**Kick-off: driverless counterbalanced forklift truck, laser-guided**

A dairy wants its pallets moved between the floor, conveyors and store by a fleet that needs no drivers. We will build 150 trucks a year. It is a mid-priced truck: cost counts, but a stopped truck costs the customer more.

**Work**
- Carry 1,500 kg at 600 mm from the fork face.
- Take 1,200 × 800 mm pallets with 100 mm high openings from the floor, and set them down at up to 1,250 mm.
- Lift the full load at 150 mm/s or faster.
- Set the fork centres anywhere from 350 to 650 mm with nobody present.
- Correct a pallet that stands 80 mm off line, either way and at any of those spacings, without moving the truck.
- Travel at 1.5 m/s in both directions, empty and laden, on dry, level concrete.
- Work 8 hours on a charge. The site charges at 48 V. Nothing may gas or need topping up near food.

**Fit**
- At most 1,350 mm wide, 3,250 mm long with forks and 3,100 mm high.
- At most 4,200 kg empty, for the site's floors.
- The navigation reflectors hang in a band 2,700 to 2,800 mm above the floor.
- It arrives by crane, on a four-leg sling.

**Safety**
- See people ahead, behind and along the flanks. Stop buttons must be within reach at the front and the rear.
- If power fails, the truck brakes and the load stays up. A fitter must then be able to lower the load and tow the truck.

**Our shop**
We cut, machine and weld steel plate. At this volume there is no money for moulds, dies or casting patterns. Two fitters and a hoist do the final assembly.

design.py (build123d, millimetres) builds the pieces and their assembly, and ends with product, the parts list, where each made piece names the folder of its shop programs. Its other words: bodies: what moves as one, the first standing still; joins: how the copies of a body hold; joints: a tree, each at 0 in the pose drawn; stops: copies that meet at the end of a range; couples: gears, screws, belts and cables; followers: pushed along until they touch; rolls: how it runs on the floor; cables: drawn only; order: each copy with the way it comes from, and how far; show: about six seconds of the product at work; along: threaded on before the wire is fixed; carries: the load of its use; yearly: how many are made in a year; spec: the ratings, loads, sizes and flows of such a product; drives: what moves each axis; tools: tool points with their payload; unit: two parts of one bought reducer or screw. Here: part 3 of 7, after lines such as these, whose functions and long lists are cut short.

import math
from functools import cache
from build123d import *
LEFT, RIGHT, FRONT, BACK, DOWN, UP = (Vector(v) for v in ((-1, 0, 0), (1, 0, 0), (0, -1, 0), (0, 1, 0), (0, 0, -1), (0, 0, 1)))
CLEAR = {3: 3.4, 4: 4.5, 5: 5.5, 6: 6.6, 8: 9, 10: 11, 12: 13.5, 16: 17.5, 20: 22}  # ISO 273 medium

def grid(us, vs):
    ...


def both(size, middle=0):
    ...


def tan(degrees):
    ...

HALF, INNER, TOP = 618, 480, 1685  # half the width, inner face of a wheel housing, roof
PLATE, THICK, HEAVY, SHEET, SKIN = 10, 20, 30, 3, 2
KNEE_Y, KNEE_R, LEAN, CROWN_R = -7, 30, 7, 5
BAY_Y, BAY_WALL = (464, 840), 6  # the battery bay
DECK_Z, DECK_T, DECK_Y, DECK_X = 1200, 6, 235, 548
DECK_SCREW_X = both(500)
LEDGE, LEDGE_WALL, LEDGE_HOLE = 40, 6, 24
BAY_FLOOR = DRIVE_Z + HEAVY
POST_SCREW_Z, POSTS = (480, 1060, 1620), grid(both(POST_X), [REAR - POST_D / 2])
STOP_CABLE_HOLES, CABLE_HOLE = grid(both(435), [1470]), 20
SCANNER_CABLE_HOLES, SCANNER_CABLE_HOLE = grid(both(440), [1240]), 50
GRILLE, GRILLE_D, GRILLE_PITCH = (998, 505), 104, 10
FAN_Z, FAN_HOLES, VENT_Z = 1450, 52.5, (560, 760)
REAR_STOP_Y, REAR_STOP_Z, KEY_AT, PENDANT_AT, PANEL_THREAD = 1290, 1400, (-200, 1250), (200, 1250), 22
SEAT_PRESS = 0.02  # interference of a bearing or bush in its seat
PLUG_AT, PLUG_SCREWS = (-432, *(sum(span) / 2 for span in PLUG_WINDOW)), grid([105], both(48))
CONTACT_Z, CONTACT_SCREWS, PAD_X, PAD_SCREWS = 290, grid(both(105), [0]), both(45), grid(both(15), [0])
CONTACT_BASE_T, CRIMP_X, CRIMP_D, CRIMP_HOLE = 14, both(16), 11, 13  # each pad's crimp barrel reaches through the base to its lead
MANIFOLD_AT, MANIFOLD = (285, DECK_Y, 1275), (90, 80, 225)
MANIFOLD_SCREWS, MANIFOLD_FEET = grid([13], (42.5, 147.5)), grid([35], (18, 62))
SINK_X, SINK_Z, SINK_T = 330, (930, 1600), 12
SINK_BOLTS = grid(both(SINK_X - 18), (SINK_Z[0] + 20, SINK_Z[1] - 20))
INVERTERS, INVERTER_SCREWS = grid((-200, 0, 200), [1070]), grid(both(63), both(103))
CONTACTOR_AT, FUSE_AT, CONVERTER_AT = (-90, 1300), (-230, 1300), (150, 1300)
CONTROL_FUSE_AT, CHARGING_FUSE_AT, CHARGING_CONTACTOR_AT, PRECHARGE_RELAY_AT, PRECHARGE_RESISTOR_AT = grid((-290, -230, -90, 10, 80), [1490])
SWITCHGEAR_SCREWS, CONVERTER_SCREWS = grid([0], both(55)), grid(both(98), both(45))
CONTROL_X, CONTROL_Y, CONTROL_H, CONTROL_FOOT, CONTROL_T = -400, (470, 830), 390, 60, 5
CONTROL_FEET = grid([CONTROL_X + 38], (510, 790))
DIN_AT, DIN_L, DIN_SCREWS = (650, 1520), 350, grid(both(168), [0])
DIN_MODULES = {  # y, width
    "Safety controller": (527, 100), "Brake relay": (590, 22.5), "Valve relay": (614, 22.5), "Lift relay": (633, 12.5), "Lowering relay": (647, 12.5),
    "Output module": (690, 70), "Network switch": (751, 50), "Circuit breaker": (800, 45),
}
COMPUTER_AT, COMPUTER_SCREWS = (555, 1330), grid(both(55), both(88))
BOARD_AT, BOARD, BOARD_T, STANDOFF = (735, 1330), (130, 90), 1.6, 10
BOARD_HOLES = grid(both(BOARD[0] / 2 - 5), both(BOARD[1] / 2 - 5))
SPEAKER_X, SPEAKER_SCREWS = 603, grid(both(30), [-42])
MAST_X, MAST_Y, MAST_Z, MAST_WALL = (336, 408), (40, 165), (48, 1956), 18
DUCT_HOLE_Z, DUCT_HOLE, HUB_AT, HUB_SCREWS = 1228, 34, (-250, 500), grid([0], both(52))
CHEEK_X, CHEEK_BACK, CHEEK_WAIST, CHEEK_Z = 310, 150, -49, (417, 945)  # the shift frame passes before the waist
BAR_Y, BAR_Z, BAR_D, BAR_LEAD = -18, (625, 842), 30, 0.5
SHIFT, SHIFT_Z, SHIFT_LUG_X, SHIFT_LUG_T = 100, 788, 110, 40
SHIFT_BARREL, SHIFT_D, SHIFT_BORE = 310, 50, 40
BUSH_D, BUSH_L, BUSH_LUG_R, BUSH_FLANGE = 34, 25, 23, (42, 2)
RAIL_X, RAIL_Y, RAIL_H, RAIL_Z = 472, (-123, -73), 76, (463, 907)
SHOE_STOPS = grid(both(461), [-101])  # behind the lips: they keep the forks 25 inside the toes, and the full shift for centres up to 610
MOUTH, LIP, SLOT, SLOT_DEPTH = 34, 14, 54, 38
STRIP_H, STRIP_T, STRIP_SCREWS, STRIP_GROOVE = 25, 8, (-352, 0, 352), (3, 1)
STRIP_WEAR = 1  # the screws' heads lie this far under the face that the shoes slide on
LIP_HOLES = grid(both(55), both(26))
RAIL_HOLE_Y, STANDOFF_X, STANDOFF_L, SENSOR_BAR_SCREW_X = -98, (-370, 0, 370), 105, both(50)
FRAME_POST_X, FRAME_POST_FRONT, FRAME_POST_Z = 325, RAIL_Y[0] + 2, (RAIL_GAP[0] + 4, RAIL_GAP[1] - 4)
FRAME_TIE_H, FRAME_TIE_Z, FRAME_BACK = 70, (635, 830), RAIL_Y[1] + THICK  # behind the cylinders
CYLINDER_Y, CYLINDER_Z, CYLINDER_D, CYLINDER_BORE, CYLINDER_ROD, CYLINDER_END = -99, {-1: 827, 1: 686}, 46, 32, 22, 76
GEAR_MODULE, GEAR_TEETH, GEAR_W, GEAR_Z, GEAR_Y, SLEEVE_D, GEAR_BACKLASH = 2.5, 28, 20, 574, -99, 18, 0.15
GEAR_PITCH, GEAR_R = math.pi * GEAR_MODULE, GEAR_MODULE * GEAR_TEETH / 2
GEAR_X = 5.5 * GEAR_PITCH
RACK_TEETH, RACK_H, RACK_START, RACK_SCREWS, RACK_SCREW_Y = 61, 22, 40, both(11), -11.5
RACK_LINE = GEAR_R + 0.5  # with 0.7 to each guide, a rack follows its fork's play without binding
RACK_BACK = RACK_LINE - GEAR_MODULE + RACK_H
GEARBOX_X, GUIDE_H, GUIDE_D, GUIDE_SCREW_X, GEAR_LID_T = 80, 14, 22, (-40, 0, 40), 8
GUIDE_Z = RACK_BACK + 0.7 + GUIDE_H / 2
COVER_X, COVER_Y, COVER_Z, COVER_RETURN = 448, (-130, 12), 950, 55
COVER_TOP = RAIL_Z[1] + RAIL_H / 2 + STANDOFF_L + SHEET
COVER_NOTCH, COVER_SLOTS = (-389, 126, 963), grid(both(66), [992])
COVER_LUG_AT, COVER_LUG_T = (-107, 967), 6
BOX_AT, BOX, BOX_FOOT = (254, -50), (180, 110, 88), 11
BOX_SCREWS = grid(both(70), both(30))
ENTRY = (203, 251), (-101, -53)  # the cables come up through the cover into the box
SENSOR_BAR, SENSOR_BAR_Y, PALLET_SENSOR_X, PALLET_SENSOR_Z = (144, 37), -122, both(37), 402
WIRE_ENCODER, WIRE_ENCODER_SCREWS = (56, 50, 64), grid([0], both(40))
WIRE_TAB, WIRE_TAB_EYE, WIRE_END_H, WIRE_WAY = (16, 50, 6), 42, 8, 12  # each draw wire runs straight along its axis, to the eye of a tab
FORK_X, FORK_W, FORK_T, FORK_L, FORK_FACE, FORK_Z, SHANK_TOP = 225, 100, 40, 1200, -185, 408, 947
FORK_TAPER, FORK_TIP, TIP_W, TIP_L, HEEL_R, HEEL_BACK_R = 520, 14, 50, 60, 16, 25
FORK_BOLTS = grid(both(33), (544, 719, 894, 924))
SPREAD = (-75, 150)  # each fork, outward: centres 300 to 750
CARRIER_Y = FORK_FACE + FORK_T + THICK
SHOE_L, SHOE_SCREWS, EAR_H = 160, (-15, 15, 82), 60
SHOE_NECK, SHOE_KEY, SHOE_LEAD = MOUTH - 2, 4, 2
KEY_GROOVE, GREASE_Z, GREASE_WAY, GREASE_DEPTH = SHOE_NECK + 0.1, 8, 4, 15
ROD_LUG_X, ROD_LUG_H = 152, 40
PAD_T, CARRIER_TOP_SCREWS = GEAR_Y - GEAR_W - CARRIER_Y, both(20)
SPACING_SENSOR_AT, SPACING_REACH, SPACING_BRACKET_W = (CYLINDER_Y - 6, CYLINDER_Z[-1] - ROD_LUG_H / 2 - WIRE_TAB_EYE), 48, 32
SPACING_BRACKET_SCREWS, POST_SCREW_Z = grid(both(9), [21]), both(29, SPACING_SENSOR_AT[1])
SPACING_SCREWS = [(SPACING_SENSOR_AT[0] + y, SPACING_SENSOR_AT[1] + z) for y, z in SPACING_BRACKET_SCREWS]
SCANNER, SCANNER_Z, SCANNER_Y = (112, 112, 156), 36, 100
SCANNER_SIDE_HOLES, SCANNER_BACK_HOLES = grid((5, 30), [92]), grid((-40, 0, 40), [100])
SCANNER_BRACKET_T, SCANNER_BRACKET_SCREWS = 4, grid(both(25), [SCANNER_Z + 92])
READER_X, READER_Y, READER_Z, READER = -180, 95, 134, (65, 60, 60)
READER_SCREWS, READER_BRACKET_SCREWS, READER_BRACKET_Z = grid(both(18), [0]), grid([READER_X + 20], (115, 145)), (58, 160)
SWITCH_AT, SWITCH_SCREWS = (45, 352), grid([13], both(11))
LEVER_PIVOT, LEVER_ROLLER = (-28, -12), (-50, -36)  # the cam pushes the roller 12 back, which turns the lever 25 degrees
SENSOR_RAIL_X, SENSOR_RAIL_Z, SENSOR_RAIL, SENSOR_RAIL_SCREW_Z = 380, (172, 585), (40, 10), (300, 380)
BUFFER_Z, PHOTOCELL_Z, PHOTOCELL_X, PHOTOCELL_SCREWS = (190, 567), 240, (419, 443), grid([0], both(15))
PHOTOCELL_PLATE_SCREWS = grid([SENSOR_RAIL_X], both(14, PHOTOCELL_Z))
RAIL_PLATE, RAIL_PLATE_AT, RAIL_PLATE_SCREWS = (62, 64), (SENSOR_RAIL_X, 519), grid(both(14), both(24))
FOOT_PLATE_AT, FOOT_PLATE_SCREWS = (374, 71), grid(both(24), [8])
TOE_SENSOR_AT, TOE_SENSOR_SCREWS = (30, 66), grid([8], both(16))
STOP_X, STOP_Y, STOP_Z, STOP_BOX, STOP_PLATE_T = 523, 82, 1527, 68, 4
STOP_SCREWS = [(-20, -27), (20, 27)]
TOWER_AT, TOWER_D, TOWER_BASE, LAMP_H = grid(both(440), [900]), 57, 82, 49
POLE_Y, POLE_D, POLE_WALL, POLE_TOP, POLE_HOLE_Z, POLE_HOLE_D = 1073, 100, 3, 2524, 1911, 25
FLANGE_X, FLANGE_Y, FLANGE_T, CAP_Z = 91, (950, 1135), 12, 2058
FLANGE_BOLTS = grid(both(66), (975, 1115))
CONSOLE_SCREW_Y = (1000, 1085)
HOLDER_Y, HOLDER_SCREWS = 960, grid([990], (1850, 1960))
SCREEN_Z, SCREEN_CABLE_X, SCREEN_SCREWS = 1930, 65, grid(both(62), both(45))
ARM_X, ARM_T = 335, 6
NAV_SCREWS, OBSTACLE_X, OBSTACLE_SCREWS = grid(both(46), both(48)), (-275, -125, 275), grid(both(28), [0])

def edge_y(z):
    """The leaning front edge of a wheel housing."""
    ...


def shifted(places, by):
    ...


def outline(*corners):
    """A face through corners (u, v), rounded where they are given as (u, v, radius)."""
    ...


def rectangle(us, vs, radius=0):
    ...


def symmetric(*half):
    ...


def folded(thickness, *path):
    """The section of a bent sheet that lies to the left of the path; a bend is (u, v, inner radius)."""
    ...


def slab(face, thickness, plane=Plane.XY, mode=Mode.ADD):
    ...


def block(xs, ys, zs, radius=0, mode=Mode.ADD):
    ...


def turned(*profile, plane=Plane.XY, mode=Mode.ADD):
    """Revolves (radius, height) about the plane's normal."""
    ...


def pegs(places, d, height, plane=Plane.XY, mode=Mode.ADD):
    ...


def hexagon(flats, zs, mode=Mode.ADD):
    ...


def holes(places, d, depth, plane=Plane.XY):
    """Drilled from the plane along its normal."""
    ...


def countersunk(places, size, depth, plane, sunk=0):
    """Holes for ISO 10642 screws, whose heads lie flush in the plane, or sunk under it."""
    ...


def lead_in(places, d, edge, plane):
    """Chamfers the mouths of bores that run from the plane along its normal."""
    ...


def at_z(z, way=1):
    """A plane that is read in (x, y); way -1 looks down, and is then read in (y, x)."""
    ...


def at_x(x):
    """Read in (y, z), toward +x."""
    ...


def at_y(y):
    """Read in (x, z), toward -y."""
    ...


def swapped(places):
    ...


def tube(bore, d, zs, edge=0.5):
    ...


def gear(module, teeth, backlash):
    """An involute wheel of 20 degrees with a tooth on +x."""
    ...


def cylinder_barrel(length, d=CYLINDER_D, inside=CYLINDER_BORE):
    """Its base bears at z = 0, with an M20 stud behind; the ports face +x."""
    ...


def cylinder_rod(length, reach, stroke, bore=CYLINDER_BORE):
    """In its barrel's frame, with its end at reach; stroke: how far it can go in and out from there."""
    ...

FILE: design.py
def make_shift_rod():
    return cylinder_rod(SHIFT_BARREL, CHEEK_X + SHIFT_LUG_X, both(SHIFT), SHIFT_BORE)


def make_spacing_barrel():
    return cylinder_barrel(FRAME_POST_X + CYLINDER_END)


def make_spacing_rod():
    return cylinder_rod(FRAME_POST_X + CYLINDER_END, FRAME_POST_X + ROD_LUG_X, SPREAD)


# Rails and shift frame

RAIL_D = RAIL_Y[1] - RAIL_Y[0]


def slide_rail(screws, wall):
    """Drawn on its back, with the T-slot on top; the screws go into the wall on that side, and the shoes' stops into the other."""
    with BuildPart() as rail:
        block(both(RAIL_X), both(RAIL_H / 2), (0, RAIL_D))
        block(both(RAIL_X), both(MOUTH / 2), (RAIL_D - LIP, RAIL_D), mode=Mode.SUBTRACT)
        block(both(RAIL_X), both(SLOT / 2), (RAIL_D - SLOT_DEPTH, RAIL_D - LIP), mode=Mode.SUBTRACT)
        holes(grid(STRIP_SCREWS, [0]), 8, RAIL_D - SLOT_DEPTH)
        holes(LIP_HOLES, 6, 10, at_z(RAIL_D - 10))
        holes(grid(screws, [RAIL_Y[1] - RAIL_HOLE_Y]), 6, (RAIL_H - SLOT) / 2, at_y(RAIL_H / 2 if wall > 0 else -SLOT / 2))
        holes([(x, RAIL_Y[1] - y) for x, y in SHOE_STOPS], 12, (RAIL_H - SLOT) / 2, at_y(RAIL_H / 2 if wall < 0 else -SLOT / 2))
    return rail.part


def make_top_rail():
    return slide_rail(STANDOFF_X, 1)


def make_bottom_rail():
    return slide_rail(SENSOR_BAR_SCREW_X, -1)


def make_wear_strip():
    with BuildPart() as strip:
        block(both(RAIL_X), both(STRIP_H / 2), (0, STRIP_T))
        block(both(RAIL_X), both(STRIP_GROOVE[0] / 2), (STRIP_T - STRIP_GROOVE[1], STRIP_T), mode=Mode.SUBTRACT)  # holds grease
        countersunk(swapped(grid(STRIP_SCREWS, [0])), 8, STRIP_T, at_z(STRIP_T, -1), STRIP_WEAR)
    return strip.part


def make_frame_post():
    front, back, notch = FRAME_POST_FRONT, RAIL_Y[1], both(RACK_BACK + 3, GEAR_Z)
    with BuildPart() as post:
        rack_notch = (front, notch[1]), (GEAR_Y + 2, notch[1], 2), (GEAR_Y + 2, notch[0], 2), (front, notch[0])
        slab(outline((front, FRAME_POST_Z[0]), (back, FRAME_POST_Z[0]), (back, FRAME_POST_Z[1]), (front, FRAME_POST_Z[1]), *rack_notch), THICK)
        holes(grid([CYLINDER_Y], CYLINDER_Z.values()), CLEAR[20], THICK)
        holes(SPACING_SCREWS, 5, THICK)
        holes([SPACING_SENSOR_AT], WIRE_WAY, THICK)
        holes(grid(POST_SCREW_Z, [THICK / 2]), 5, 12, at_x(front))
    return post.part


def make_frame_tie():
    with BuildPart() as tie:
        block(both(FRAME_POST_X + THICK), both(FRAME_TIE_H / 2), (0, THICK))
    return tie.part


def make_bush_lug():
    """Drawn from the bar's axis"""
    foot, r = FRAME_BACK - BAR_Y, BUSH_LUG_R
    with BuildPart() as lug:
        slab(outline((foot, -r), (r, -r, r), (r, r, r), (foot, r)), BUSH_L)
        holes([(0, 0)], BUSH_D, BUSH_L)
        lead_in([(0, 0)], BUSH_D, 1, Plane.XY)
        lead_in([(0, 0)], BUSH_D, 1, at_z(BUSH_L, -1))
    return lug.part


def make_guide_bush():
    """Its flange bears on z = 0."""
    bore, r, end, (flange, t) = BAR_D / 2 + 0.06, (BUSH_D + SEAT_PRESS) / 2, 1 - BUSH_L, BUSH_FLANGE
    with BuildPart() as bush:
        turned((bore + 0.4, end), (r - 0.6, end), (r, end + 1.2), (r, 0), (flange / 2, 0), (flange / 2, t), (bore, t, 1.5), (bore, end + 0.4))
    return bush.part


def make_shift_lug():
    """Stands between the ties and laps up the back of the upper one"""
    low, high, eye = FRAME_TIE_Z[0] + FRAME_TIE_H / 2, FRAME_TIE_Z[1] - FRAME_TIE_H / 2, both(22, SHIFT_Z)
    lap, top = BAR_Y - BAR_D / 2 - 5, FRAME_TIE_Z[1] + 25
    with BuildPart() as lug:
        nose = (FRAME_BACK, eye[0] - 50), (BAR_Y + 22, eye[0], 20), (BAR_Y + 22, eye[1], 20), (lap, eye[1], 8)
        slab(outline((RAIL_Y[1], low), (FRAME_BACK, low), *nose, (lap, top, 5), (FRAME_BACK, top), (FRAME_BACK, high), (RAIL_Y[1], high)), SHIFT_LUG_T)
        holes([(BAR_Y, SHIFT_Z)], CLEAR[12], SHIFT_LUG_T)
    return lug.part


GUIDE_SCREWS, GEAR_PINS = grid(GUIDE_SCREW_X, both(GUIDE_Z)), grid(both(GEAR_X), [0])
GEAR_FLOOR, GEAR_LID_Y = GEAR_Y + 1, GEAR_Y + 1 - GUIDE_D - GEAR_LID_T
GEAR_BACK_T = RAIL_Y[1] - GEAR_FLOOR


def make_gear_back_plate():
    with BuildPart() as plate:
        block(both(GEARBOX_X), both(GUIDE_Z + GUIDE_H / 2), (0, GEAR_BACK_T))
        holes(GUIDE_SCREWS, 6, 16, at_z(GEAR_BACK_T - 16))
        holes(GEAR_PINS, 10, 19, at_z(GEAR_BACK_T - 19))
    return plate.part


def make_wire_tab():
    """Holds the end of a draw wire in line with its encoder"""
    width, length, thickness = WIRE_TAB
    with BuildPart() as tab:
        slab(symmetric((width / 2, 0), (width / 2, length, 4)), thickness)
        holes([(0, WIRE_TAB_EYE)], 4, thickness)
    return tab.part


def make_wire_end():
    with BuildPart() as end:
        hexagon(7, (0, 3))
        turned((0, -WIRE_TAB[2]), (2, -WIRE_TAB[2]), (2, WIRE_END_H, 0.5), (0, WIRE_END_H))
    return end.part


def make_gear_lid():
    with BuildPart() as lid:
        block(both(GEARBOX_X), both(GUIDE_Z + GUIDE_H / 2), (0, GEAR_LID_T), 3)
        holes(GUIDE_SCREWS, CLEAR[6], GEAR_LID_T)
        holes(GEAR_PINS, CLEAR[10], GEAR_LID_T)
    return lid.part


def make_rack_guide():
    with BuildPart() as guide:
        block(both(GEARBOX_X), both(GUIDE_H / 2), (0, GUIDE_D))
        holes(grid(GUIDE_SCREW_X, [0]), CLEAR[6], GUIDE_D)
    return guide.part


def make_pinion_sleeve():
    with BuildPart() as sleeve:
        tube(10.2, SLEEVE_D - 0.06, (0, GUIDE_D))
    return sleeve.part


def make_spacing_pinion():
    with BuildPart() as pinion:
        slab(gear(GEAR_MODULE, GEAR_TEETH, GEAR_BACKLASH), GEAR_W + 1)
        holes([(0, 0)], SLEEVE_D, GEAR_W + 1)
    return pinion.part


RACK_L = RACK_TEETH * GEAR_PITCH


def make_rack():
    """The pitch line runs along x from the fixed end; the teeth point to +y."""
    flank, tip, root = tan(20) * GEAR_MODULE, GEAR_MODULE, -1.25 * GEAR_MODULE
    half = GEAR_PITCH / 4
    gap = (-half - flank, tip), (-half + 1.25 * flank, root), (half - 1.25 * flank, root), (half + flank, tip)
    teeth = [((k + 0.5) * GEAR_PITCH + x, y) for k in range(RACK_TEETH) for x, y in gap]
    with BuildPart() as rack:
        slab(outline((0, tip - RACK_H), (0, tip), *teeth, (RACK_L, tip), (RACK_L, tip - RACK_H)), GEAR_W)
        holes(grid([RACK_START + x for x in RACK_SCREWS], [RACK_SCREW_Y]), 8, GEAR_W)
    return rack.part


def make_rack_pad():
    with BuildPart() as pad:
        block(both(24), both(9), (0, PAD_T), 2)
        holes(grid(RACK_SCREWS, [0]), CLEAR[8], PAD_T)
    return pad.part


def rack_z(side):
    """The height of the rack screws on that side's carrier: the left one has the upper rack."""
    return GEAR_Z - side * (RACK_LINE - RACK_SCREW_Y)


def fork_carrier(side):
    """Drawn from the fork's middle; its ears reach toward the truck's middle."""
    half, ear, lug = FORK_W / 2, SHOE_L - FORK_W / 2, FORK_X - ROD_LUG_X + 6
    (z0, z1), (z2, z3), (l0, l1) = both(EAR_H / 2, RAIL_Z[0]), both(EAR_H / 2, RAIL_Z[1]), both(ROD_LUG_H / 2 + 7, CYLINDER_Z[side])
    corners = (-half, z0), (ear, z0, 4), (ear, z1, 4), (half, z1, 10), (half, l0, 8), (lug, l0, 4), (lug, l1, 4), (half, l1, 8), (half, z2, 8), (ear, z2, 4), (ear, z3, 4), (half, z3), (half, SHANK_TOP - 2), (-half, SHANK_TOP - 2)
    with BuildPart() as carrier:
        slab(outline(*((-side * x, *rest) for x, *rest in corners)), THICK)
        block(both(SHOE_L), both(KEY_GROOVE / 2, RAIL_Z[1]), (0, SHOE_KEY), mode=Mode.SUBTRACT)  # the fork hangs on the shoe's neck, not on its screws
        holes(FORK_BOLTS, 10, THICK)
        countersunk(swapped(grid([-side * x for x in SHOE_SCREWS], RAIL_Z)), 12, THICK, at_z(THICK, -1))
        countersunk(swapped(grid(RACK_SCREWS, [rack_z(side)])), 8, THICK, at_z(THICK, -1))
        if side < 0:
            holes(grid(CARRIER_TOP_SCREWS, [THICK / 2]), 6, 15, at_y(SHANK_TOP - 2))
    return carrier.part


def make_left_fork_carrier():
    return fork_carrier(-1)


def make_right_fork_carrier():
    return fork_carrier(1)


def make_rod_lug():
    with BuildPart() as lug:
        half, back = ROD_LUG_H / 2, CYLINDER_Y + ROD_LUG_H / 2
        slab(outline((CARRIER_Y, -half), (back, -half, half), (back, half, half), (CARRIER_Y, half)), THICK)
        holes([(CYLINDER_Y, 0)], CLEAR[12], THICK)
    return lug.part


SHOE_PLAY, SHOE_FLOAT = 0.2, 0.8  # the upper shoes carry the weight; the lower ones float, since the rails are welded in
SHOE_H, SHOE_HEAD = RAIL_Y[0] - CARRIER_Y + SLOT_DEPTH - STRIP_T - SHOE_PLAY, SLOT_DEPTH - STRIP_T - LIP - 2 * SHOE_PLAY


SHOE_ENDS = -FORK_W / 2, SHOE_L - FORK_W / 2


def shoe_head(play):
    """Chamfered, to enter the slot."""
    (a, b), half, c = SHOE_ENDS, SLOT / 2 - play, SHOE_LEAD
    return outline((a, c - half), (a + c, -half), (b - c, -half), (b, c - half), (b, half - c), (b - c, half), (a + c, half), (a, half - c))


def slide_shoe(play, height):
    """Drawn on its head, from the fork's middle."""
    slab(shoe_head(play), SHOE_HEAD)
    block(SHOE_ENDS, both(SHOE_NECK / 2), (0, height))
    holes(grid(SHOE_SCREWS, [0]), 12, height)


def make_slide_shoe():
    """Of bronze, so that it wears and not the rail; grease leaves it at both edges of its head."""
    end = SHOE_ENDS[1]
    with BuildPart() as shoe:
        slide_shoe(SHOE_PLAY, SHOE_H + SHOE_KEY)
        holes([(0, GREASE_Z)], 6, 10, at_x(end - 10))
        holes([(0, GREASE_Z)], GREASE_WAY, GREASE_DEPTH, at_x(end - GREASE_DEPTH))
        holes([(end - GREASE_DEPTH, GREASE_Z)], GREASE_WAY, SLOT, at_y(SLOT / 2))
    return shoe.part


def make_floating_shoe():
    with BuildPart() as shoe:
        slide_shoe(SHOE_FLOAT, SHOE_H)
    return shoe.part


GREASE_NIPPLE_D = 6  # thread, major diameter
GREASE_NIPPLE_DEEP = 5.5  # length of the thread
GREASE_NIPPLE_AF = 9  # hexagon, across flats
GREASE_NIPPLE_BODY = 12.5  # height of the hexagon
GREASE_NIPPLE_ANGLE = 90  # the head's lean from the thread's axis
GREASE_NIPPLE_Z = 8.0  # height at which the head's axis leaves the thread's
GREASE_NIPPLE_OUT = 4.5  # along the head's axis to its foot
GREASE_NIPPLE_HEAD = 6.5  # diameter of the head's bead, which the coupler grips


def make_grease_nipple_nipple():
    lean = math.radians(GREASE_NIPPLE_ANGLE)
    along = (math.sin(lean), 0, math.cos(lean))
    with BuildPart() as nipple:
        Cylinder(GREASE_NIPPLE_D / 2, GREASE_NIPPLE_DEEP, align=(Align.CENTER, Align.CENTER, Align.MAX))
        chamfer(nipple.edges().group_by(Axis.Z)[0], 0.6)
        with BuildSketch():
            RegularPolygon(GREASE_NIPPLE_AF / 2, 6, major_radius=False, rotation=30)  # a flat faces +x
        extrude(amount=GREASE_NIPPLE_BODY)
        with BuildSketch(Plane(origin=(0, 0, GREASE_NIPPLE_Z), x_dir=(along[2], 0, -along[0]), z_dir=(0, -1, 0))):  # half the head
            f = GREASE_NIPPLE_OUT
            Polygon((0, 0), (3, 0), (3, f), (2.45, f + 1.4), (2.45, f + 2.8), (GREASE_NIPPLE_HEAD / 2, f + 3.8), (GREASE_NIPPLE_HEAD / 2, f + 4.9), (1.6, f + 7.5), (0, f + 7.5), align=None)
        revolve(axis=Axis((0, 0, GREASE_NIPPLE_Z), along))
        with Locations(Plane(origin=(0, 0, GREASE_NIPPLE_Z), x_dir=(along[2], 0, -along[0]), z_dir=along).offset(GREASE_NIPPLE_OUT + 7.5)):
            Cylinder(1, 1, mode=Mode.SUBTRACT)
            with Locations((0, 0, -0.9)):
                Sphere(0.9)  # the ball that closes it
        with Locations((0, 0, -GREASE_NIPPLE_DEEP)):
            Cylinder(1.25, GREASE_NIPPLE_DEEP + GREASE_NIPPLE_Z, align=(Align.CENTER, Align.CENTER, Align.MIN), mode=Mode.SUBTRACT)
    return nipple.part


def fork_nose():
    """The end of the blade, seen from above."""
    half = (FORK_L - 2 * TIP_L, FORK_W / 2 + 1), (FORK_L - TIP_L, FORK_W / 2 + 1, 60), (FORK_L, TIP_W / 2, 15)
    return outline(*half, *((x, -z, *radius) for x, z, *radius in reversed(half)))


def make_fork():
    """Drawn from the inside of the heel, which is upset thicker than blade and shank; the blade runs along +x."""
    top = SHANK_TOP - FORK_Z
    underside = (-FORK_T, top), (-FORK_T, -FORK_T, HEEL_BACK_R), (FORK_L - FORK_TAPER, -FORK_T, 500), (FORK_L, -FORK_TIP)
    with BuildPart() as fork:
        slab(outline(*underside, (FORK_L, 0), (0, 0, HEEL_R), (0, top, 3)), FORK_W, at_z(-FORK_W / 2))
        slab(rectangle((FORK_L - 2 * TIP_L, FORK_L + 5), both(FORK_W)) - fork_nose(), FORK_T, at_y(0), Mode.SUBTRACT)
        countersunk([(x, z - FORK_Z) for x, z in FORK_BOLTS], 10, FORK_T, Plane((0, 0, 0), x_dir=UP, z_dir=LEFT))
    return fork.part


def make_top_cover():
    (front, back), inset = COVER_Y, SHEET + 5
    with BuildPart() as cover:
        slab(folded(SHEET, (back, COVER_TOP), (front, COVER_TOP, 3), (front, COVER_Z)), 2 * (COVER_X - inset), at_x(inset - COVER_X))
        slab(folded(SHEET, (-COVER_X, front + COVER_RETURN), (-COVER_X, front, 3), (COVER_X, front, 3), (COVER_X, front + COVER_RETURN)), COVER_TOP - inset - COVER_Z, at_z(COVER_Z))
        slab(rectangle(COVER_NOTCH[:2], (COVER_Z - 5, COVER_NOTCH[2]), 2), SHEET, at_y(front + SHEET), Mode.SUBTRACT)
        for x, z in COVER_SLOTS:
            slab(rectangle(both(6, x), both(21, z), 6), SHEET, at_y(front + SHEET), Mode.SUBTRACT)
        holes(grid(STANDOFF_X, [RAIL_HOLE_Y]), CLEAR[6], SHEET, at_z(COVER_TOP - SHEET))
        holes([COVER_LUG_AT], CLEAR[6], 2 * COVER_X, at_x(-COVER_X))
        holes(shifted(BOX_SCREWS, BOX_AT), CLEAR[5], SHEET, at_z(COVER_TOP - SHEET))
        slab(entry(2), SHEET, at_z(COVER_TOP - SHEET), Mode.SUBTRACT)
    return cover.part


def make_cover_lug():
    y, z = COVER_LUG_AT
    with BuildPart() as lug:  # behind the cover's return
        slab(outline((y - 11, RAIL_Z[1] + RAIL_H / 2), (y + 11, RAIL_Z[1] + RAIL_H / 2), (y + 11, z + 11, 5), (y - 11, z + 11, 5)), COVER_LUG_T)
        holes([COVER_LUG_AT], 6, COVER_LUG_T)
    return lug.part

def entry(wider):
    return rectangle(*((low - wider, high + wider) for low, high in ENTRY), 5 + wider)


def make_entry_frame():
    with BuildPart() as frame:
        slab(entry(4), BOX_FOOT)
        slab(entry(1.9), SHEET + 1, at_z(-SHEET - 1))
        slab(entry(0), BOX_FOOT + SHEET + 1, at_z(-SHEET - 1), Mode.SUBTRACT)
    return frame.part


def standoff(size, length, stud, flats):
    with BuildPart() as post:
        hexagon(flats, (0, length))
        pegs([(0, 0)], size, stud, at_z(-stud))
        holes([(0, 0)], size, min(14, length - 2), at_z(length, -1))
    return post.part


def make_cover_standoff():
    return standoff(6, STANDOFF_L, 10, 10)


def make_junction_box():
    x, y, height = BOX[0] / 2, BOX[1] / 2, BOX_FOOT + BOX[2]
    with BuildPart() as box:
        block(both(x), both(y), (BOX_FOOT, height - 16), 5)
        block(both(x + 0.5), both(y + 0.5), (height - 16, height), 5.5)  # lid
        slab(rectangle(both(x - 10), (BOX_FOOT + 8, height - 20), 2), 0.8, at_y(0.8 - y), Mode.SUBTRACT)  # sunk face
        pegs(BOX_SCREWS, 24, BOX_FOOT)
        block(both(x - 3), both(y - 3), (BOX_FOOT + 3, height - 3), 3, Mode.SUBTRACT)
        holes(BOX_SCREWS, 5, BOX_FOOT)
        slab(Pos(-BOX_AT[0], -BOX_AT[1]) * entry(0), 3, at_z(BOX_FOOT), Mode.SUBTRACT)
    return box.part


def make_sensor_bar():
    length, height = SENSOR_BAR
    top = RAIL_Z[0] - RAIL_H / 2
    with BuildPart() as bar:
        slab(folded(SHEET, (RAIL_HOLE_Y + 12, top), (SENSOR_BAR_Y, top, 3), (SENSOR_BAR_Y, top - height)), length, at_x(-length / 2))
        holes(grid(SENSOR_BAR_SCREW_X, [RAIL_HOLE_Y]), CLEAR[6], SHEET, at_z(top - SHEET))
        for x in PALLET_SENSOR_X:
            slab(rectangle(both(22, x), both(6.2, PALLET_SENSOR_Z), 6.2), SHEET, at_y(SENSOR_BAR_Y + SHEET), Mode.SUBTRACT)
    return bar.part


def make_barrel_sensor():
    with BuildPart() as sensor:
        turned((0, -16), (6, -16), (6, 0), (8.5, 0), (8.5, 3, 1), (0, 3))
    return sensor.part


def make_spacing_bracket():
    with BuildPart() as bracket:
        slab(folded(SHEET, (0, 12), (0, 38, 3), (-SPACING_REACH, 38, 3), (-SPACING_REACH, -30)), SPACING_BRACKET_W, at_y(SPACING_BRACKET_W / 2))
        holes(SPACING_BRACKET_SCREWS, CLEAR[5], SPACING_REACH, at_x(-SPACING_REACH))
        holes([(0, 0)], 12.4, SHEET, at_x(-SPACING_REACH))
    return bracket.part


def make_spacing_encoder():
    with BuildPart() as encoder:
        turned((0, -11), (6, -11), (6, 0), (15, 0), (15, 24, 2), (3, 24), (3, 28), (0, 28))  # the wire leaves on its axis
    return encoder.part


def encoder_case():
    width, depth, height = WIRE_ENCODER
    block(both(depth / 2 - 14), both(48), (0, 4), 3)
    block(both(depth / 2), both(height / 2), (0, width - 14), 6)
    pegs([(0, 0)], 38, width)
    holes(WIRE_ENCODER_SCREWS, CLEAR[5], 4)


def make_wire_encoder():
    with BuildPart() as encoder:
        encoder_case()
    return encoder.part


def make_shift_encoder():
    with BuildPart() as encoder:
        encoder_case()
        pegs([(0, 0)], 8, THICK, at_z(-THICK))  # the wire's nozzle, through the cheek
    return encoder.part


# Scanners and switches


def scanner_plan(inset=0):
    x, y = SCANNER[0] / 2 - inset, SCANNER[1] / 2
    return symmetric((x, inset - y, x), (x, y, 6))


def make_scanner_body():
    """Hung upside down; it looks toward -y."""
    with BuildPart() as body:
        slab(scanner_plan(), 45, at_z(SCANNER[2] - 45))
        fillet(body.edges().group_by(Axis.Z)[-1], 4)
    return body.part


def make_scanner_optics():
    x, y = SCANNER[0] / 2, SCANNER[1] / 2
    with BuildPart() as optics:
        slab(scanner_plan(), SCANNER[2] - 45 - 58, at_z(58))
        turned((0, 0), (44, 0, 3), (44, 10), (42, 12), (39, 42, 25), (27, 58), (0, 58))
        block(both(14), (-y - 1, -y + 8), (68, 100), 2)  # display
        for side in (-x, x - 10):
            holes(SCANNER_SIDE_HOLES, 5, 10, at_x(side))
        holes(SCANNER_BACK_HOLES, 5, 10, at_y(y))
    return optics.part


def make_scanner_bracket():
    x, t, back = SCANNER[0] / 2, SCANNER_BRACKET_T, MAST_Y[1] - SCANNER_Y
    with BuildPart() as bracket:
        slab(folded(t, (-x, -40), (-x, back - t, 4), (x, back - t, 4), (x, -40)), 56, at_z(64))
        holes(SCANNER_SIDE_HOLES, CLEAR[5], 2 * (x + t), at_x(-x - t))
        holes(shifted(SCANNER_BRACKET_SCREWS, (0, -SCANNER_Z)), CLEAR[6], t, at_y(back))
    return bracket.part


def make_reader():
    width, depth, height = READER
    with BuildPart() as reader:
        slab(rectangle((0, width), both(height / 2), 5), depth, at_y(depth / 2))
        slab(rectangle((12, width - 12), both(12), 2), 1.5, at_y(1.5 - depth / 2), Mode.SUBTRACT)  # window
        pegs(grid((20, 45), [0]), 15, 12, at_z(height / 2))  # plugs
        holes(READER_SCREWS, 5, 12, at_x(0))
    return reader.part


def make_reader_bracket():
    with BuildPart() as bracket:
        slab(folded(SHEET, (READER_X, READER_Y - 35), (READER_X, MAST_Y[1] - SHEET, 3), (READER_X + 80, MAST_Y[1] - SHEET)), READER_BRACKET_Z[1] - READER_BRACKET_Z[0], at_z(READER_BRACKET_Z[0]))
        holes(shifted(READER_SCREWS, (READER_Y, READER_Z)), CLEAR[5], SHEET, at_x(READER_X - SHEET))
        holes(READER_BRACKET_SCREWS, CLEAR[6], SHEET, at_y(MAST_Y[1]))
    return bracket.part


def make_limit_switch():
    """Drawn in (y, z) from its middle, toward the upright."""
    with BuildPart() as switch:
        block(both(22), both(24), (0, 28), 3)
        block((-34, -22), both(6, LEVER_PIVOT[1]), (0, 6))  # the head
        holes([LEVER_PIVOT], 6, 6)
        holes(SWITCH_SCREWS, CLEAR[5], 28)
    return switch.part


def make_switch_lever():
    (u0, v0), (u1, v1) = LEVER_PIVOT, LEVER_ROLLER
    with BuildPart() as lever:
        slab(outline((u0 - 3, v0 + 3), (u0 + 3, v0 - 3), (u1 + 3, v1 - 3), (u1 - 3, v1 + 3)), 4, at_z(6.1))
        pegs([LEVER_PIVOT], 10, 4, at_z(6.1))
        pegs([LEVER_PIVOT], 5.95, 10)
        pegs([LEVER_ROLLER], 18, 10, at_z(10))
    return lever.part


def make_sensor_rail():
    width, depth = SENSOR_RAIL
    with BuildPart() as rail:
        block(both(width / 2, SENSOR_RAIL_X), SENSOR_RAIL_Z, (0, depth))
        holes(grid([SENSOR_RAIL_X], SENSOR_RAIL_SCREW_Z), CLEAR[6], depth)
        holes(PHOTOCELL_PLATE_SCREWS + shifted(RAIL_PLATE_SCREWS, RAIL_PLATE_AT) + grid([SENSOR_RAIL_X], BUFFER_Z), 6, depth)
    return rail.part


def make_rail_buffer():
    with BuildPart() as buffer:
        turned((0, -9), (3, -9), (3, 0), (14, 0), (14, 20, 4), (0, 20))
    return buffer.part


def make_rail_plate():
    with BuildPart() as plate:
        block(both(RAIL_PLATE[0] / 2), both(RAIL_PLATE[1] / 2), (0, SHEET), 3)
        holes(RAIL_PLATE_SCREWS, CLEAR[6], SHEET)
    return plate.part


def make_photocell_plate():
    with BuildPart() as plate:
        block((SENSOR_RAIL_X - 14, PHOTOCELL_X[1] + 11), both(26, PHOTOCELL_Z), (0, SHEET), 3)
        holes(PHOTOCELL_PLATE_SCREWS, CLEAR[6], SHEET)
        holes([(x, PHOTOCELL_Z + v) for x in PHOTOCELL_X for _, v in PHOTOCELL_SCREWS], CLEAR[4], SHEET)
    return plate.part


def make_photocell():
    with BuildPart() as cell:
        block(both(10), both(25), (0, 20), 2)
        pegs([(0, 10)], 11, 22, at_y(47))  # plug
        holes(PHOTOCELL_SCREWS, 4, 10)
    return cell.part


def make_photocell_lens():
    with BuildPart() as lens:
        block(both(7.5), (-22, 12), (20, 21.5), 2)
    return lens.part


def make_foot_plate():
    with BuildPart() as plate:
        slab(symmetric((22, -19, 3), (22, -10, 2), (33, -10, 3), (33, 19, 3)), SHEET)
        holes(FOOT_PLATE_SCREWS, CLEAR[6], SHEET)
    return plate.part


def make_toe_sensor():
    """Drawn in (y, z) from its middle, toward the cheek."""
    with BuildPart() as sensor:
        block((-5, 22), both(21), (20, 34), 2)
        block((16, 24), both(11), (0, 34), 2)
        pegs([(0, 9)], 22, 34, at_x(-14))
        holes(TOE_SENSOR_SCREWS, CLEAR[4], 14, at_z(20))
    return sensor.part


def make_stop_plate():
    """Stands on the front strip; drawn in (y, z) from the box's middle."""
    half = STOP_BOX / 2 + 2
    edge = lambda z: edge_y(STOP_Z + z) - SHEET / math.cos(math.radians(LEAN)) - STOP_Y
    with BuildPart() as plate:
        slab(outline((-half, -half, 4), (edge(-half), -half), (edge(half), half), (-half, half, 4)), STOP_PLATE_T)
        holes(grid(both(STOP_SCREWS[1][0]), both(STOP_SCREWS[1][1])), CLEAR[4], STOP_PLATE_T)
        holes([(0, 0)], 22, STOP_PLATE_T)
    return plate.part


def make_stop_box():
    with BuildPart() as base:
        block(both(STOP_BOX / 2), both(STOP_BOX / 2), (0, 27), 5)
        block(both(STOP_BOX / 2 - 2.5), both(STOP_BOX / 2 - 2.5), (9, 27), 3, Mode.SUBTRACT)
        for x in (-STOP_BOX / 2, STOP_BOX / 2 - 0.8):  # knock-outs
            holes([(0, 15)], 20, 0.8, at_x(x))
        holes(STOP_SCREWS, 4, 9)
        holes([(0, 0)], 12, 9)
    return base.part


def make_stop_lid():
    with BuildPart() as lid:
        block(both(STOP_BOX / 2), both(STOP_BOX / 2), (27, 53), 5)
        fillet(lid.edges().group_by(Axis.Z)[-1], 2)
        block(both(STOP_BOX / 2 - 2.5), both(STOP_BOX / 2 - 2.5), (27, 50), 3, Mode.SUBTRACT)
        holes(grid(both(27), both(27)), 6, 1.5, at_z(51.5))
    return lid.part


def make_stop_collar():
    with BuildPart() as collar:
        turned((0, 53), (14.75, 53), (14.75, 70, 1.2), (0, 70))
    return collar.part


def make_stop_button():
    with BuildPart() as head:
        turned((0, 70), (9, 70), (9, 75), (20, 75, 1.5), (20, 92, 9), (0, 92))
    return head.part


def make_stop_gland():
    with BuildPart() as gland:
        turned((3.5, -8), (6, -8), (6, 0), (6.5, 0), (6.5, 8), (8.3, 8), (8.3, 22, 3), (3.5, 22))
        hexagon(15, (0, 5))
        holes([(0, 0)], 7, 5)
    return gland.part


def panel_unit(*head):
    """A 22 mm device of IEC 60947-5-1 with its contacts in the stem; its collar bears on z = 0"""
    turned((0, -40), (10, -40), (10, -14), (PANEL_THREAD / 2, -14), (PANEL_THREAD / 2, 0), (15, 0), *head)


def make_rear_stop_button():
    with BuildPart() as button:
        panel_unit((15, 12), (9, 12), (9, 17), (20, 17, 1.5), (20, 32, 9), (0, 32))
    return button.part


def make_key_switch():
    with BuildPart() as switch:
        panel_unit((15, 14, 2), (0, 14))
        slab(rectangle(both(10), (13, 38), 6), 2, at_y(1))  # the key
    return switch.part


def make_pendant_socket():
    with BuildPart() as socket:
        panel_unit((15, 4), (13, 4), (13, 22, 2), (0, 22))  # with its cap on
    return socket.part


def make_panel_nut():
    with BuildPart() as nut:
        hexagon(27, (0, 5))
        holes([(0, 0)], PANEL_THREAD, 5)
    return nut.part


# Roof: lamps, antenna and pole


def roof_stud():
    """A hollow M20 x 1.5 stud through the roof."""
    pegs([(0, 0)], 20, 20, at_z(-20))
    holes([(0, 0)], 12, 30, at_z(-20))


def make_tower_base():
    with BuildPart() as base:
        turned((0, 0), (TOWER_D / 2 + 2, 0), (TOWER_D / 2 + 2, 12), (TOWER_D / 2, 15), (TOWER_D / 2, TOWER_BASE), (0, TOWER_BASE))
        roof_stud()
    return base.part


def tower_stage(height, grooves=()):
    r = TOWER_D / 2
    with BuildPart() as stage:
        turned((0, 0), (r - 1, 0), (r, 1), (r, height - 1), (r - 1, height), (0, height))
        for z in grooves:
            turned((r - 3, z), (r, z), (r, z + 5), (r - 3, z + 5), mode=Mode.SUBTRACT)
    return stage.part


def make_tower_lamp():
    return tower_stage(LAMP_H)


def make_tower_cap():
    return tower_stage(38, [24])


def make_tower_buzzer():
    return tower_stage(74, [30])


def make_antenna():
    with BuildPart() as dome:
        turned((0, 0), (26, 0), (26, 38, 24), (0, 38))
        roof_stud()
    return dome.part


POLE_FOOT = TOP + FLANGE_T


def make_pole():
    with BuildPart() as pole:
        pegs([(0, 0)], POLE_D, POLE_TOP - POLE_FOOT, at_z(POLE_FOOT))
        holes([(0, 0)], POLE_D - 2 * POLE_WALL, POLE_TOP - POLE_FOOT, at_z(POLE_FOOT))
        holes([(0, POLE_HOLE_Z)], POLE_HOLE_D, POLE_D, at_y(0))
    return pole.part


def make_pole_grommet():
    neck, inner, outer = POLE_HOLE_D / 2, POLE_D / 2 - 2 * POLE_WALL, POLE_D / 2
    with BuildPart() as grommet:
        turned((4, inner - 2), (neck - 1, inner - 2), (neck + 1, inner), (neck, inner), (neck, outer), (neck + 3, outer), (neck + 3, outer + 2, 1), (4, outer + 2))
    return grommet.part


def grommet(hole, wall, bore):
    """Its flange lies on z = 0, and its lip snaps out behind the wall."""
    neck = hole / 2
    with BuildPart() as ring:
        turned((bore / 2, -wall - 2), (neck - 0.5, -wall - 2), (neck + 0.8, -wall), (neck, -wall), (neck, 0), (neck + 3, 0), (neck + 3, 2, 1), (bore / 2, 2))
    return ring.part


def make_bulkhead_grommet():
    return grommet(CABLE_HOLE, PLATE, 8)


def make_duct_grommet():
    return grommet(DUCT_HOLE, PLATE + 2, DUCT_HOLE - 4)


def make_floor_grommet():
    return grommet(SCANNER_CABLE_HOLE, HEAVY, SCANNER_CABLE_HOLE - 6)


def pole_plate(bore, bolts):
    with BuildPart() as plate:
        slab(symmetric((FLANGE_X, FLANGE_Y[0]), (FLANGE_X, FLANGE_Y[1], 5)), FLANGE_T)
        holes([(0, POLE_Y)], bore, FLANGE_T)
        if bolts:
            holes(bolts, CLEAR[10], FLANGE_T)
        for x in (-FLANGE_X, FLANGE_X - 14):
            holes(grid(CONSOLE_SCREW_Y, [FLANGE_T / 2]), 5, 14, at_x(x))
    return plate.part


def make_pole_flange():
    return pole_plate(60, FLANGE_BOLTS)


def make_pole_collar():
    return pole_plate(POLE_D + 0.2, ())


def make_pole_gusset():
    front = POLE_Y - POLE_D / 2
    with BuildPart() as gusset:
        slab(outline((FLANGE_Y[0] + 5, POLE_FOOT), (front, POLE_FOOT), (front, POLE_FOOT + 110), (front - 10, POLE_FOOT + 110), (FLANGE_Y[0] + 5, POLE_FOOT + 12)), ARM_T)
    return gusset.part


def make_cross_arm():
    with BuildPart() as arm:
        slab(symmetric((80, -70, 10), (110, -40, 20), (ARM_X, -40, 10), (ARM_X, 40, 10), (110, 40, 20), (80, 70, 10)), ARM_T)
        holes([(0, 0)], 50, ARM_T)
        holes(NAV_SCREWS, CLEAR[6], ARM_T)
        holes(grid(OBSTACLE_X, [0]), 24, ARM_T)
        holes([(x + u, v) for x in OBSTACLE_X for u, v in OBSTACLE_SCREWS], CLEAR[5], ARM_T)
    return arm.part


CONSOLE_SCREWS = grid(CONSOLE_SCREW_Y, (TOP + FLANGE_T / 2, CAP_Z + FLANGE_T / 2))


def console(side):
    """Half of the shell round the pole's foot; the halves meet behind the screen"""
    x, (front, back) = FLANGE_X, FLANGE_Y
    with BuildPart() as half:
        slab(folded(SHEET, (0.5, back), (x, back, 4), (x, front)), CAP_Z + FLANGE_T - TOP, at_z(TOP))
        holes(CONSOLE_SCREWS, CLEAR[5], SHEET, at_x(x))
        holes(shifted(SCREEN_SCREWS[1::2], (0, SCREEN_Z)), CLEAR[5], SHEET, at_y(back + SHEET))
        if side > 0:
            holes(HOLDER_SCREWS, CLEAR[5], SHEET, at_x(x))
            holes([(SCREEN_CABLE_X, SCREEN_Z)], CABLE_HOLE, SHEET, at_y(back + SHEET))
        else:
            mirror(about=Plane.YZ, mode=Mode.REPLACE)
    return half.part


def make_left_console():
    return console(-1)


def make_right_console():
    return console(1)


def make_pendant_holder():
    x = FLANGE_X + SHEET
    with BuildPart() as holder:
        slab(folded(SHEET, (x, HOLDER_Y + 48), (x, HOLDER_Y, 3), (x + 70, HOLDER_Y)), 172, at_z(1818))
        hook = (x + 48, 1820), (x + 48, 1786, 4), (x + 128, 1786, 4), (x + 128, 1833, 3), (x + 106, 1833, 3), (x + 106, 1796, 2), (x + 70, 1796, 2), (x + 70, 1820)
        slab(outline(*hook), SHEET, at_y(HOLDER_Y + SHEET))
        holes(HOLDER_SCREWS, CLEAR[5], SHEET, at_x(x))
    return holder.part


def make_touch_screen():
    with BuildPart() as screen:
        block(both(90), both(70), (0, 40), 8)
        block(both(77), both(52), (39, 40), 2, Mode.SUBTRACT)
        holes(SCREEN_SCREWS, 5, 12)
    return screen.part


def make_navigation_body():
    with BuildPart() as body:
        pegs(NAV_SCREWS, 18, 32)  # levelling feet
        block(both(58), both(60), (32, 185), 14)
        fillet(body.edges().group_by(Axis.Z)[-1], 10)
        holes(NAV_SCREWS, 6, 16)
    return body.part


def make_navigation_head():
    with BuildPart() as head:
        turned((0, 185), (46, 185), (46, 196), (33, 204), (33, 250, 8), (0, 250))
    return head.part


def make_obstacle_scanner():
    with BuildPart() as sensor:
        block(both(45), both(45), (-62, 0), 12)
        holes(OBSTACLE_SCREWS, 5, 12, at_z(-12))
    return sensor.part


def make_sensor_hood():
    with BuildPart() as hood:
        turned((0, -62), (42, -62), (40, -115, 16), (0, -115))
    return hood.part


# Electrics


def make_deck():
    with BuildPart() as deck:
        block(both(DECK_X), (DECK_Y, BAY_Y[1] - 2), (0, DECK_T), 10)
        holes(grid(DECK_SCREW_X, (BAY_Y[0] - BAY_WALL - LEDGE_HOLE, BAY_Y[1] - LEDGE_HOLE)), CLEAR[6], DECK_T)
        holes(CONTROL_FEET + shifted(MANIFOLD_FEET, (MANIFOLD_AT[0] + MANIFOLD[0] / 2, DECK_Y)), 6, DECK_T)
        holes(shifted(PLUG_SCREWS, PLUG_AT), 6, DECK_T)
    return deck.part


def make_control_plate():
    base = DECK_Z + DECK_T
    with BuildPart() as plate:
        slab(folded(CONTROL_T, (CONTROL_X, base + CONTROL_H), (CONTROL_X, base, 5), (CONTROL_X + CONTROL_FOOT, base)), CONTROL_Y[1] - CONTROL_Y[0], at_y(CONTROL_Y[1]))
        holes(CONTROL_FEET, CLEAR[6], CONTROL_T, at_z(base))
        holes(shifted(DIN_SCREWS, DIN_AT) + shifted(COMPUTER_SCREWS, COMPUTER_AT), 5, CONTROL_T, at_x(CONTROL_X))
        holes(shifted(BOARD_HOLES, BOARD_AT), 3, CONTROL_T, at_x(CONTROL_X))
    return plate.part


def make_din_rail():
    with BuildPart() as rail:  # EN 60715 top hat 35 x 7.5
        slab(symmetric((13.5, 0), (13.5, 6.5), (17.5, 6.5), (17.5, 7.5), (12.5, 7.5), (12.5, 1)), DIN_L, at_x(-DIN_L / 2))
        holes(DIN_SCREWS, CLEAR[5], 1)
    return rail.part


def din_module(name):
    half = DIN_MODULES[name][1] / 2
    with BuildPart() as module:
        slab(symmetric((55, 2), (55, 70), (40, 70), (40, 100)), 2 * half, at_x(-half))
        slab(symmetric((17.6, 0), (17.6, 4), (17, 6.45), (17.55, 6.45), (17.55, 7.5)), 2 * half, at_x(-half), Mode.SUBTRACT)
    return module.part


def make_safety_controller():
    return din_module("Safety controller")


def make_brake_relay():
    return din_module("Brake relay")


def make_valve_relay():
    return din_module("Valve relay")


def make_coil_relay():
    return din_module("Lift relay")


def make_circuit_breaker():
    return din_module("Circuit breaker")


def make_output_module():
    return din_module("Output module")


def make_network_switch():
    return din_module("Network switch")


def flanged_case(flange, body, height, screws, size):
    """A bought unit on its mounting flange; flange and body are half sizes."""
    block(both(flange[0]), both(flange[1]), (0, 5), 4)
    block(both(body[0]), both(body[1]), (0, height), 4)
    holes(screws, CLEAR[size], 5)


def make_vehicle_computer():
    with BuildPart() as computer:
        flanged_case((70, 97), (70, 78), 60, COMPUTER_SCREWS, 5)
        for x in range(-56, 57, 14):  # cooling ribs
            block(both(4, x), both(78), (50, 60), mode=Mode.SUBTRACT)
    return computer.part


def make_valve_board():
    with BuildPart() as board:
        block(both(BOARD[0] / 2), both(BOARD[1] / 2), (0, BOARD_T))
        holes(BOARD_HOLES, 3.2, BOARD_T)
    return board.part


def make_board_standoff():
    return standoff(3, STANDOFF, 6, 5.5)


def make_heat_sink_plate():
    with BuildPart() as plate:
        block(both(SINK_X), SINK_Z, (0, SINK_T), 10)
        holes(SINK_BOLTS, CLEAR[8], SINK_T)
        holes(POWER_SCREWS, 6, SINK_T)
    return plate.part


SWITCHGEAR = CONTACTOR_AT, FUSE_AT, CONTROL_FUSE_AT, CHARGING_FUSE_AT, CHARGING_CONTACTOR_AT, PRECHARGE_RELAY_AT, PRECHARGE_RESISTOR_AT
POWER_SCREWS = [p for at in INVERTERS for p in shifted(INVERTER_SCREWS, at)] + [p for at in SWITCHGEAR for p in shifted(SWITCHGEAR_SCREWS, at)] + shifted(CONVERTER_SCREWS, CONVERTER_AT)
PHASE_STUDS, POLE_STUDS = grid((-40, 0, 40), [-65]), grid(both(25), [65])


def make_inverter():
    with BuildPart() as inverter:
        flanged_case((75, 114), (72, 92), 62, INVERTER_SCREWS, 6)
        pegs(PHASE_STUDS + POLE_STUDS, 18, 76)
        block((-62, -22), both(14), (62, 76), 3)  # signal plug
    return inverter.part


def make_main_contactor():
    with BuildPart() as contactor:
        flanged_case((28, 65), (28, 44), 80, SWITCHGEAR_SCREWS, 6)
        pegs(grid(both(15), [0]), 12, 96)
    return contactor.part


def make_main_fuse():
    with BuildPart() as fuse:
        flanged_case((20, 65), (20, 44), 34, SWITCHGEAR_SCREWS, 6)
        pegs(grid([0], both(30)), 12, 50)
    return fuse.part


def make_precharge_relay():
    with BuildPart() as relay:
        flanged_case((18, 65), (18, 30), 44, SWITCHGEAR_SCREWS, 6)
        pegs(grid([0], both(16)), 8, 54)
    return relay.part


def make_precharge_resistor():
    with BuildPart() as resistor:
        flanged_case((24, 65), (14, 42), 26, SWITCHGEAR_SCREWS, 6)
        for x in both(6):  # cooling ribs
            block(both(2, x), both(24), (22, 26), mode=Mode.SUBTRACT)
        pegs(grid([0], both(34)), 6, 36)
    return resistor.part


def make_converter():
    with BuildPart() as converter:
        flanged_case((108, 58), (88, 58), 55, CONVERTER_SCREWS, 6)
    return converter.part


def make_battery_socket():
    """Drawn from its mouth; it hangs under the deck."""
    top = DECK_Z - PLUG_AT[2]
    with BuildPart() as socket:
        block((0, 120), both(42), both(23), 4)
        block((60, 120), both(30), (0, top), 4)
        block((60, 120), both(58), (top - 5, top), 4)
        block((0, 35), both(37), both(18), mode=Mode.SUBTRACT)
        holes(PLUG_SCREWS, CLEAR[6], 5, at_z(top - 5))
    return socket.part


def make_battery_plug():
    """On the battery's leads; a hand pulls it through the panel's window."""
    with BuildPart() as plug:
        block((-120, 0), both(42), both(23), 4)
        block((0, 34), both(36.9), both(17.9))
        block((-164, -110), both(42), both(8), 8)  # handle
        block((-152, -122), both(34), both(8), 4, Mode.SUBTRACT)
    return plug.part


def make_charging_block():
    with BuildPart() as base:
        flanged_case((120, 35), (90, 35), CONTACT_BASE_T, CONTACT_SCREWS, 6)
        holes([place for x in PAD_X for place in shifted(PAD_SCREWS, (x, 0))], 5, 11, at_z(3))
        holes(grid(CRIMP_X, [0]), CRIMP_HOLE, CONTACT_BASE_T)
        lead_in(grid([0], CRIMP_X), CRIMP_HOLE, 1, at_z(CONTACT_BASE_T, -1))
    return base.part


def make_charging_pad():
    """Its lead is drawn out through the base and crimped in; only the lead's insulation passes the bumper."""
    with BuildPart() as pad:
        block(both(35), both(25), (0, 4), 5)
        pegs([(CRIMP_X[0] - PAD_X[0], 0)], CRIMP_D, CONTACT_BASE_T, at_z(-CONTACT_BASE_T))
        countersunk(swapped(PAD_SCREWS), 5, 4, at_z(4, -1))
    return pad.part


def make_fan():
    with BuildPart() as fan:
        block(both(60), both(60), (0, 38), 6)
        holes([(0, 0)], 114, 38)
        pegs([(0, 0)], 48, 36)
        for turn in range(0, 360, 72):
            slab(rectangle((20, 58), both(9)), 2, Plane.XY.rotated((0, 0, turn)).offset(16))
        holes(grid(both(FAN_HOLES), both(FAN_HOLES)), 4, 38)
    return fan.part


def make_speaker():
    """Its foot stands on z = 0; it sounds toward +y."""
    with BuildPart() as speaker:
        block(both(40), (-52, -5), (0, 4), 4)
        block(both(15), (-22, -8), (0, 30))
        turned((0, 0), (52, 0), (52, 20), (22, 34), (22, 52), (0, 52), plane=Plane((0, 0, GRILLE[1] - BAY_FLOOR), x_dir=RIGHT, z_dir=FRONT))
        holes(SPEAKER_SCREWS, CLEAR[6], 4)
    return speaker.part


# Standard fasteners

HEX_KEY = {3: 2.5, 4: 3, 5: 4, 6: 5, 8: 6, 10: 8, 12: 10, 16: 14}
SMALL_KEY = {3: 2, 4: 2.5, 5: 3, 6: 4, 8: 5, 10: 6, 12: 8}
CAP_HEAD = {3: 5.5, 4: 7, 5: 8.5, 6: 10, 8: 13, 10: 16, 12: 18, 16: 24}
BUTTON_HEAD = {3: 5.7, 4: 7.6, 5: 9.5, 6: 10.5, 8: 14, 10: 17.5}
FLATS = {5: 8, 8: 13, 10: 16, 12: 18, 16: 24, 20: 30}
HEX_HEAD = {8: 5.3, 10: 6.4, 12: 7.5, 16: 10, 20: 12.5}
NUT = {"ISO4032": {16: 14.8}, "ISO4035": {12: 6, 16: 8, 20: 10}, "ISO7040": {5: 4.7, 10: 8.4, 20: 18}}
WASHER = {"ISO7089": {8: (8.4, 16, 1.6), 10: (10.5, 20, 2), 20: (21, 37, 3)}, "ISO7093": {8: (8.4, 30, 1.5), 10: (10.5, 30, 2.5)}}
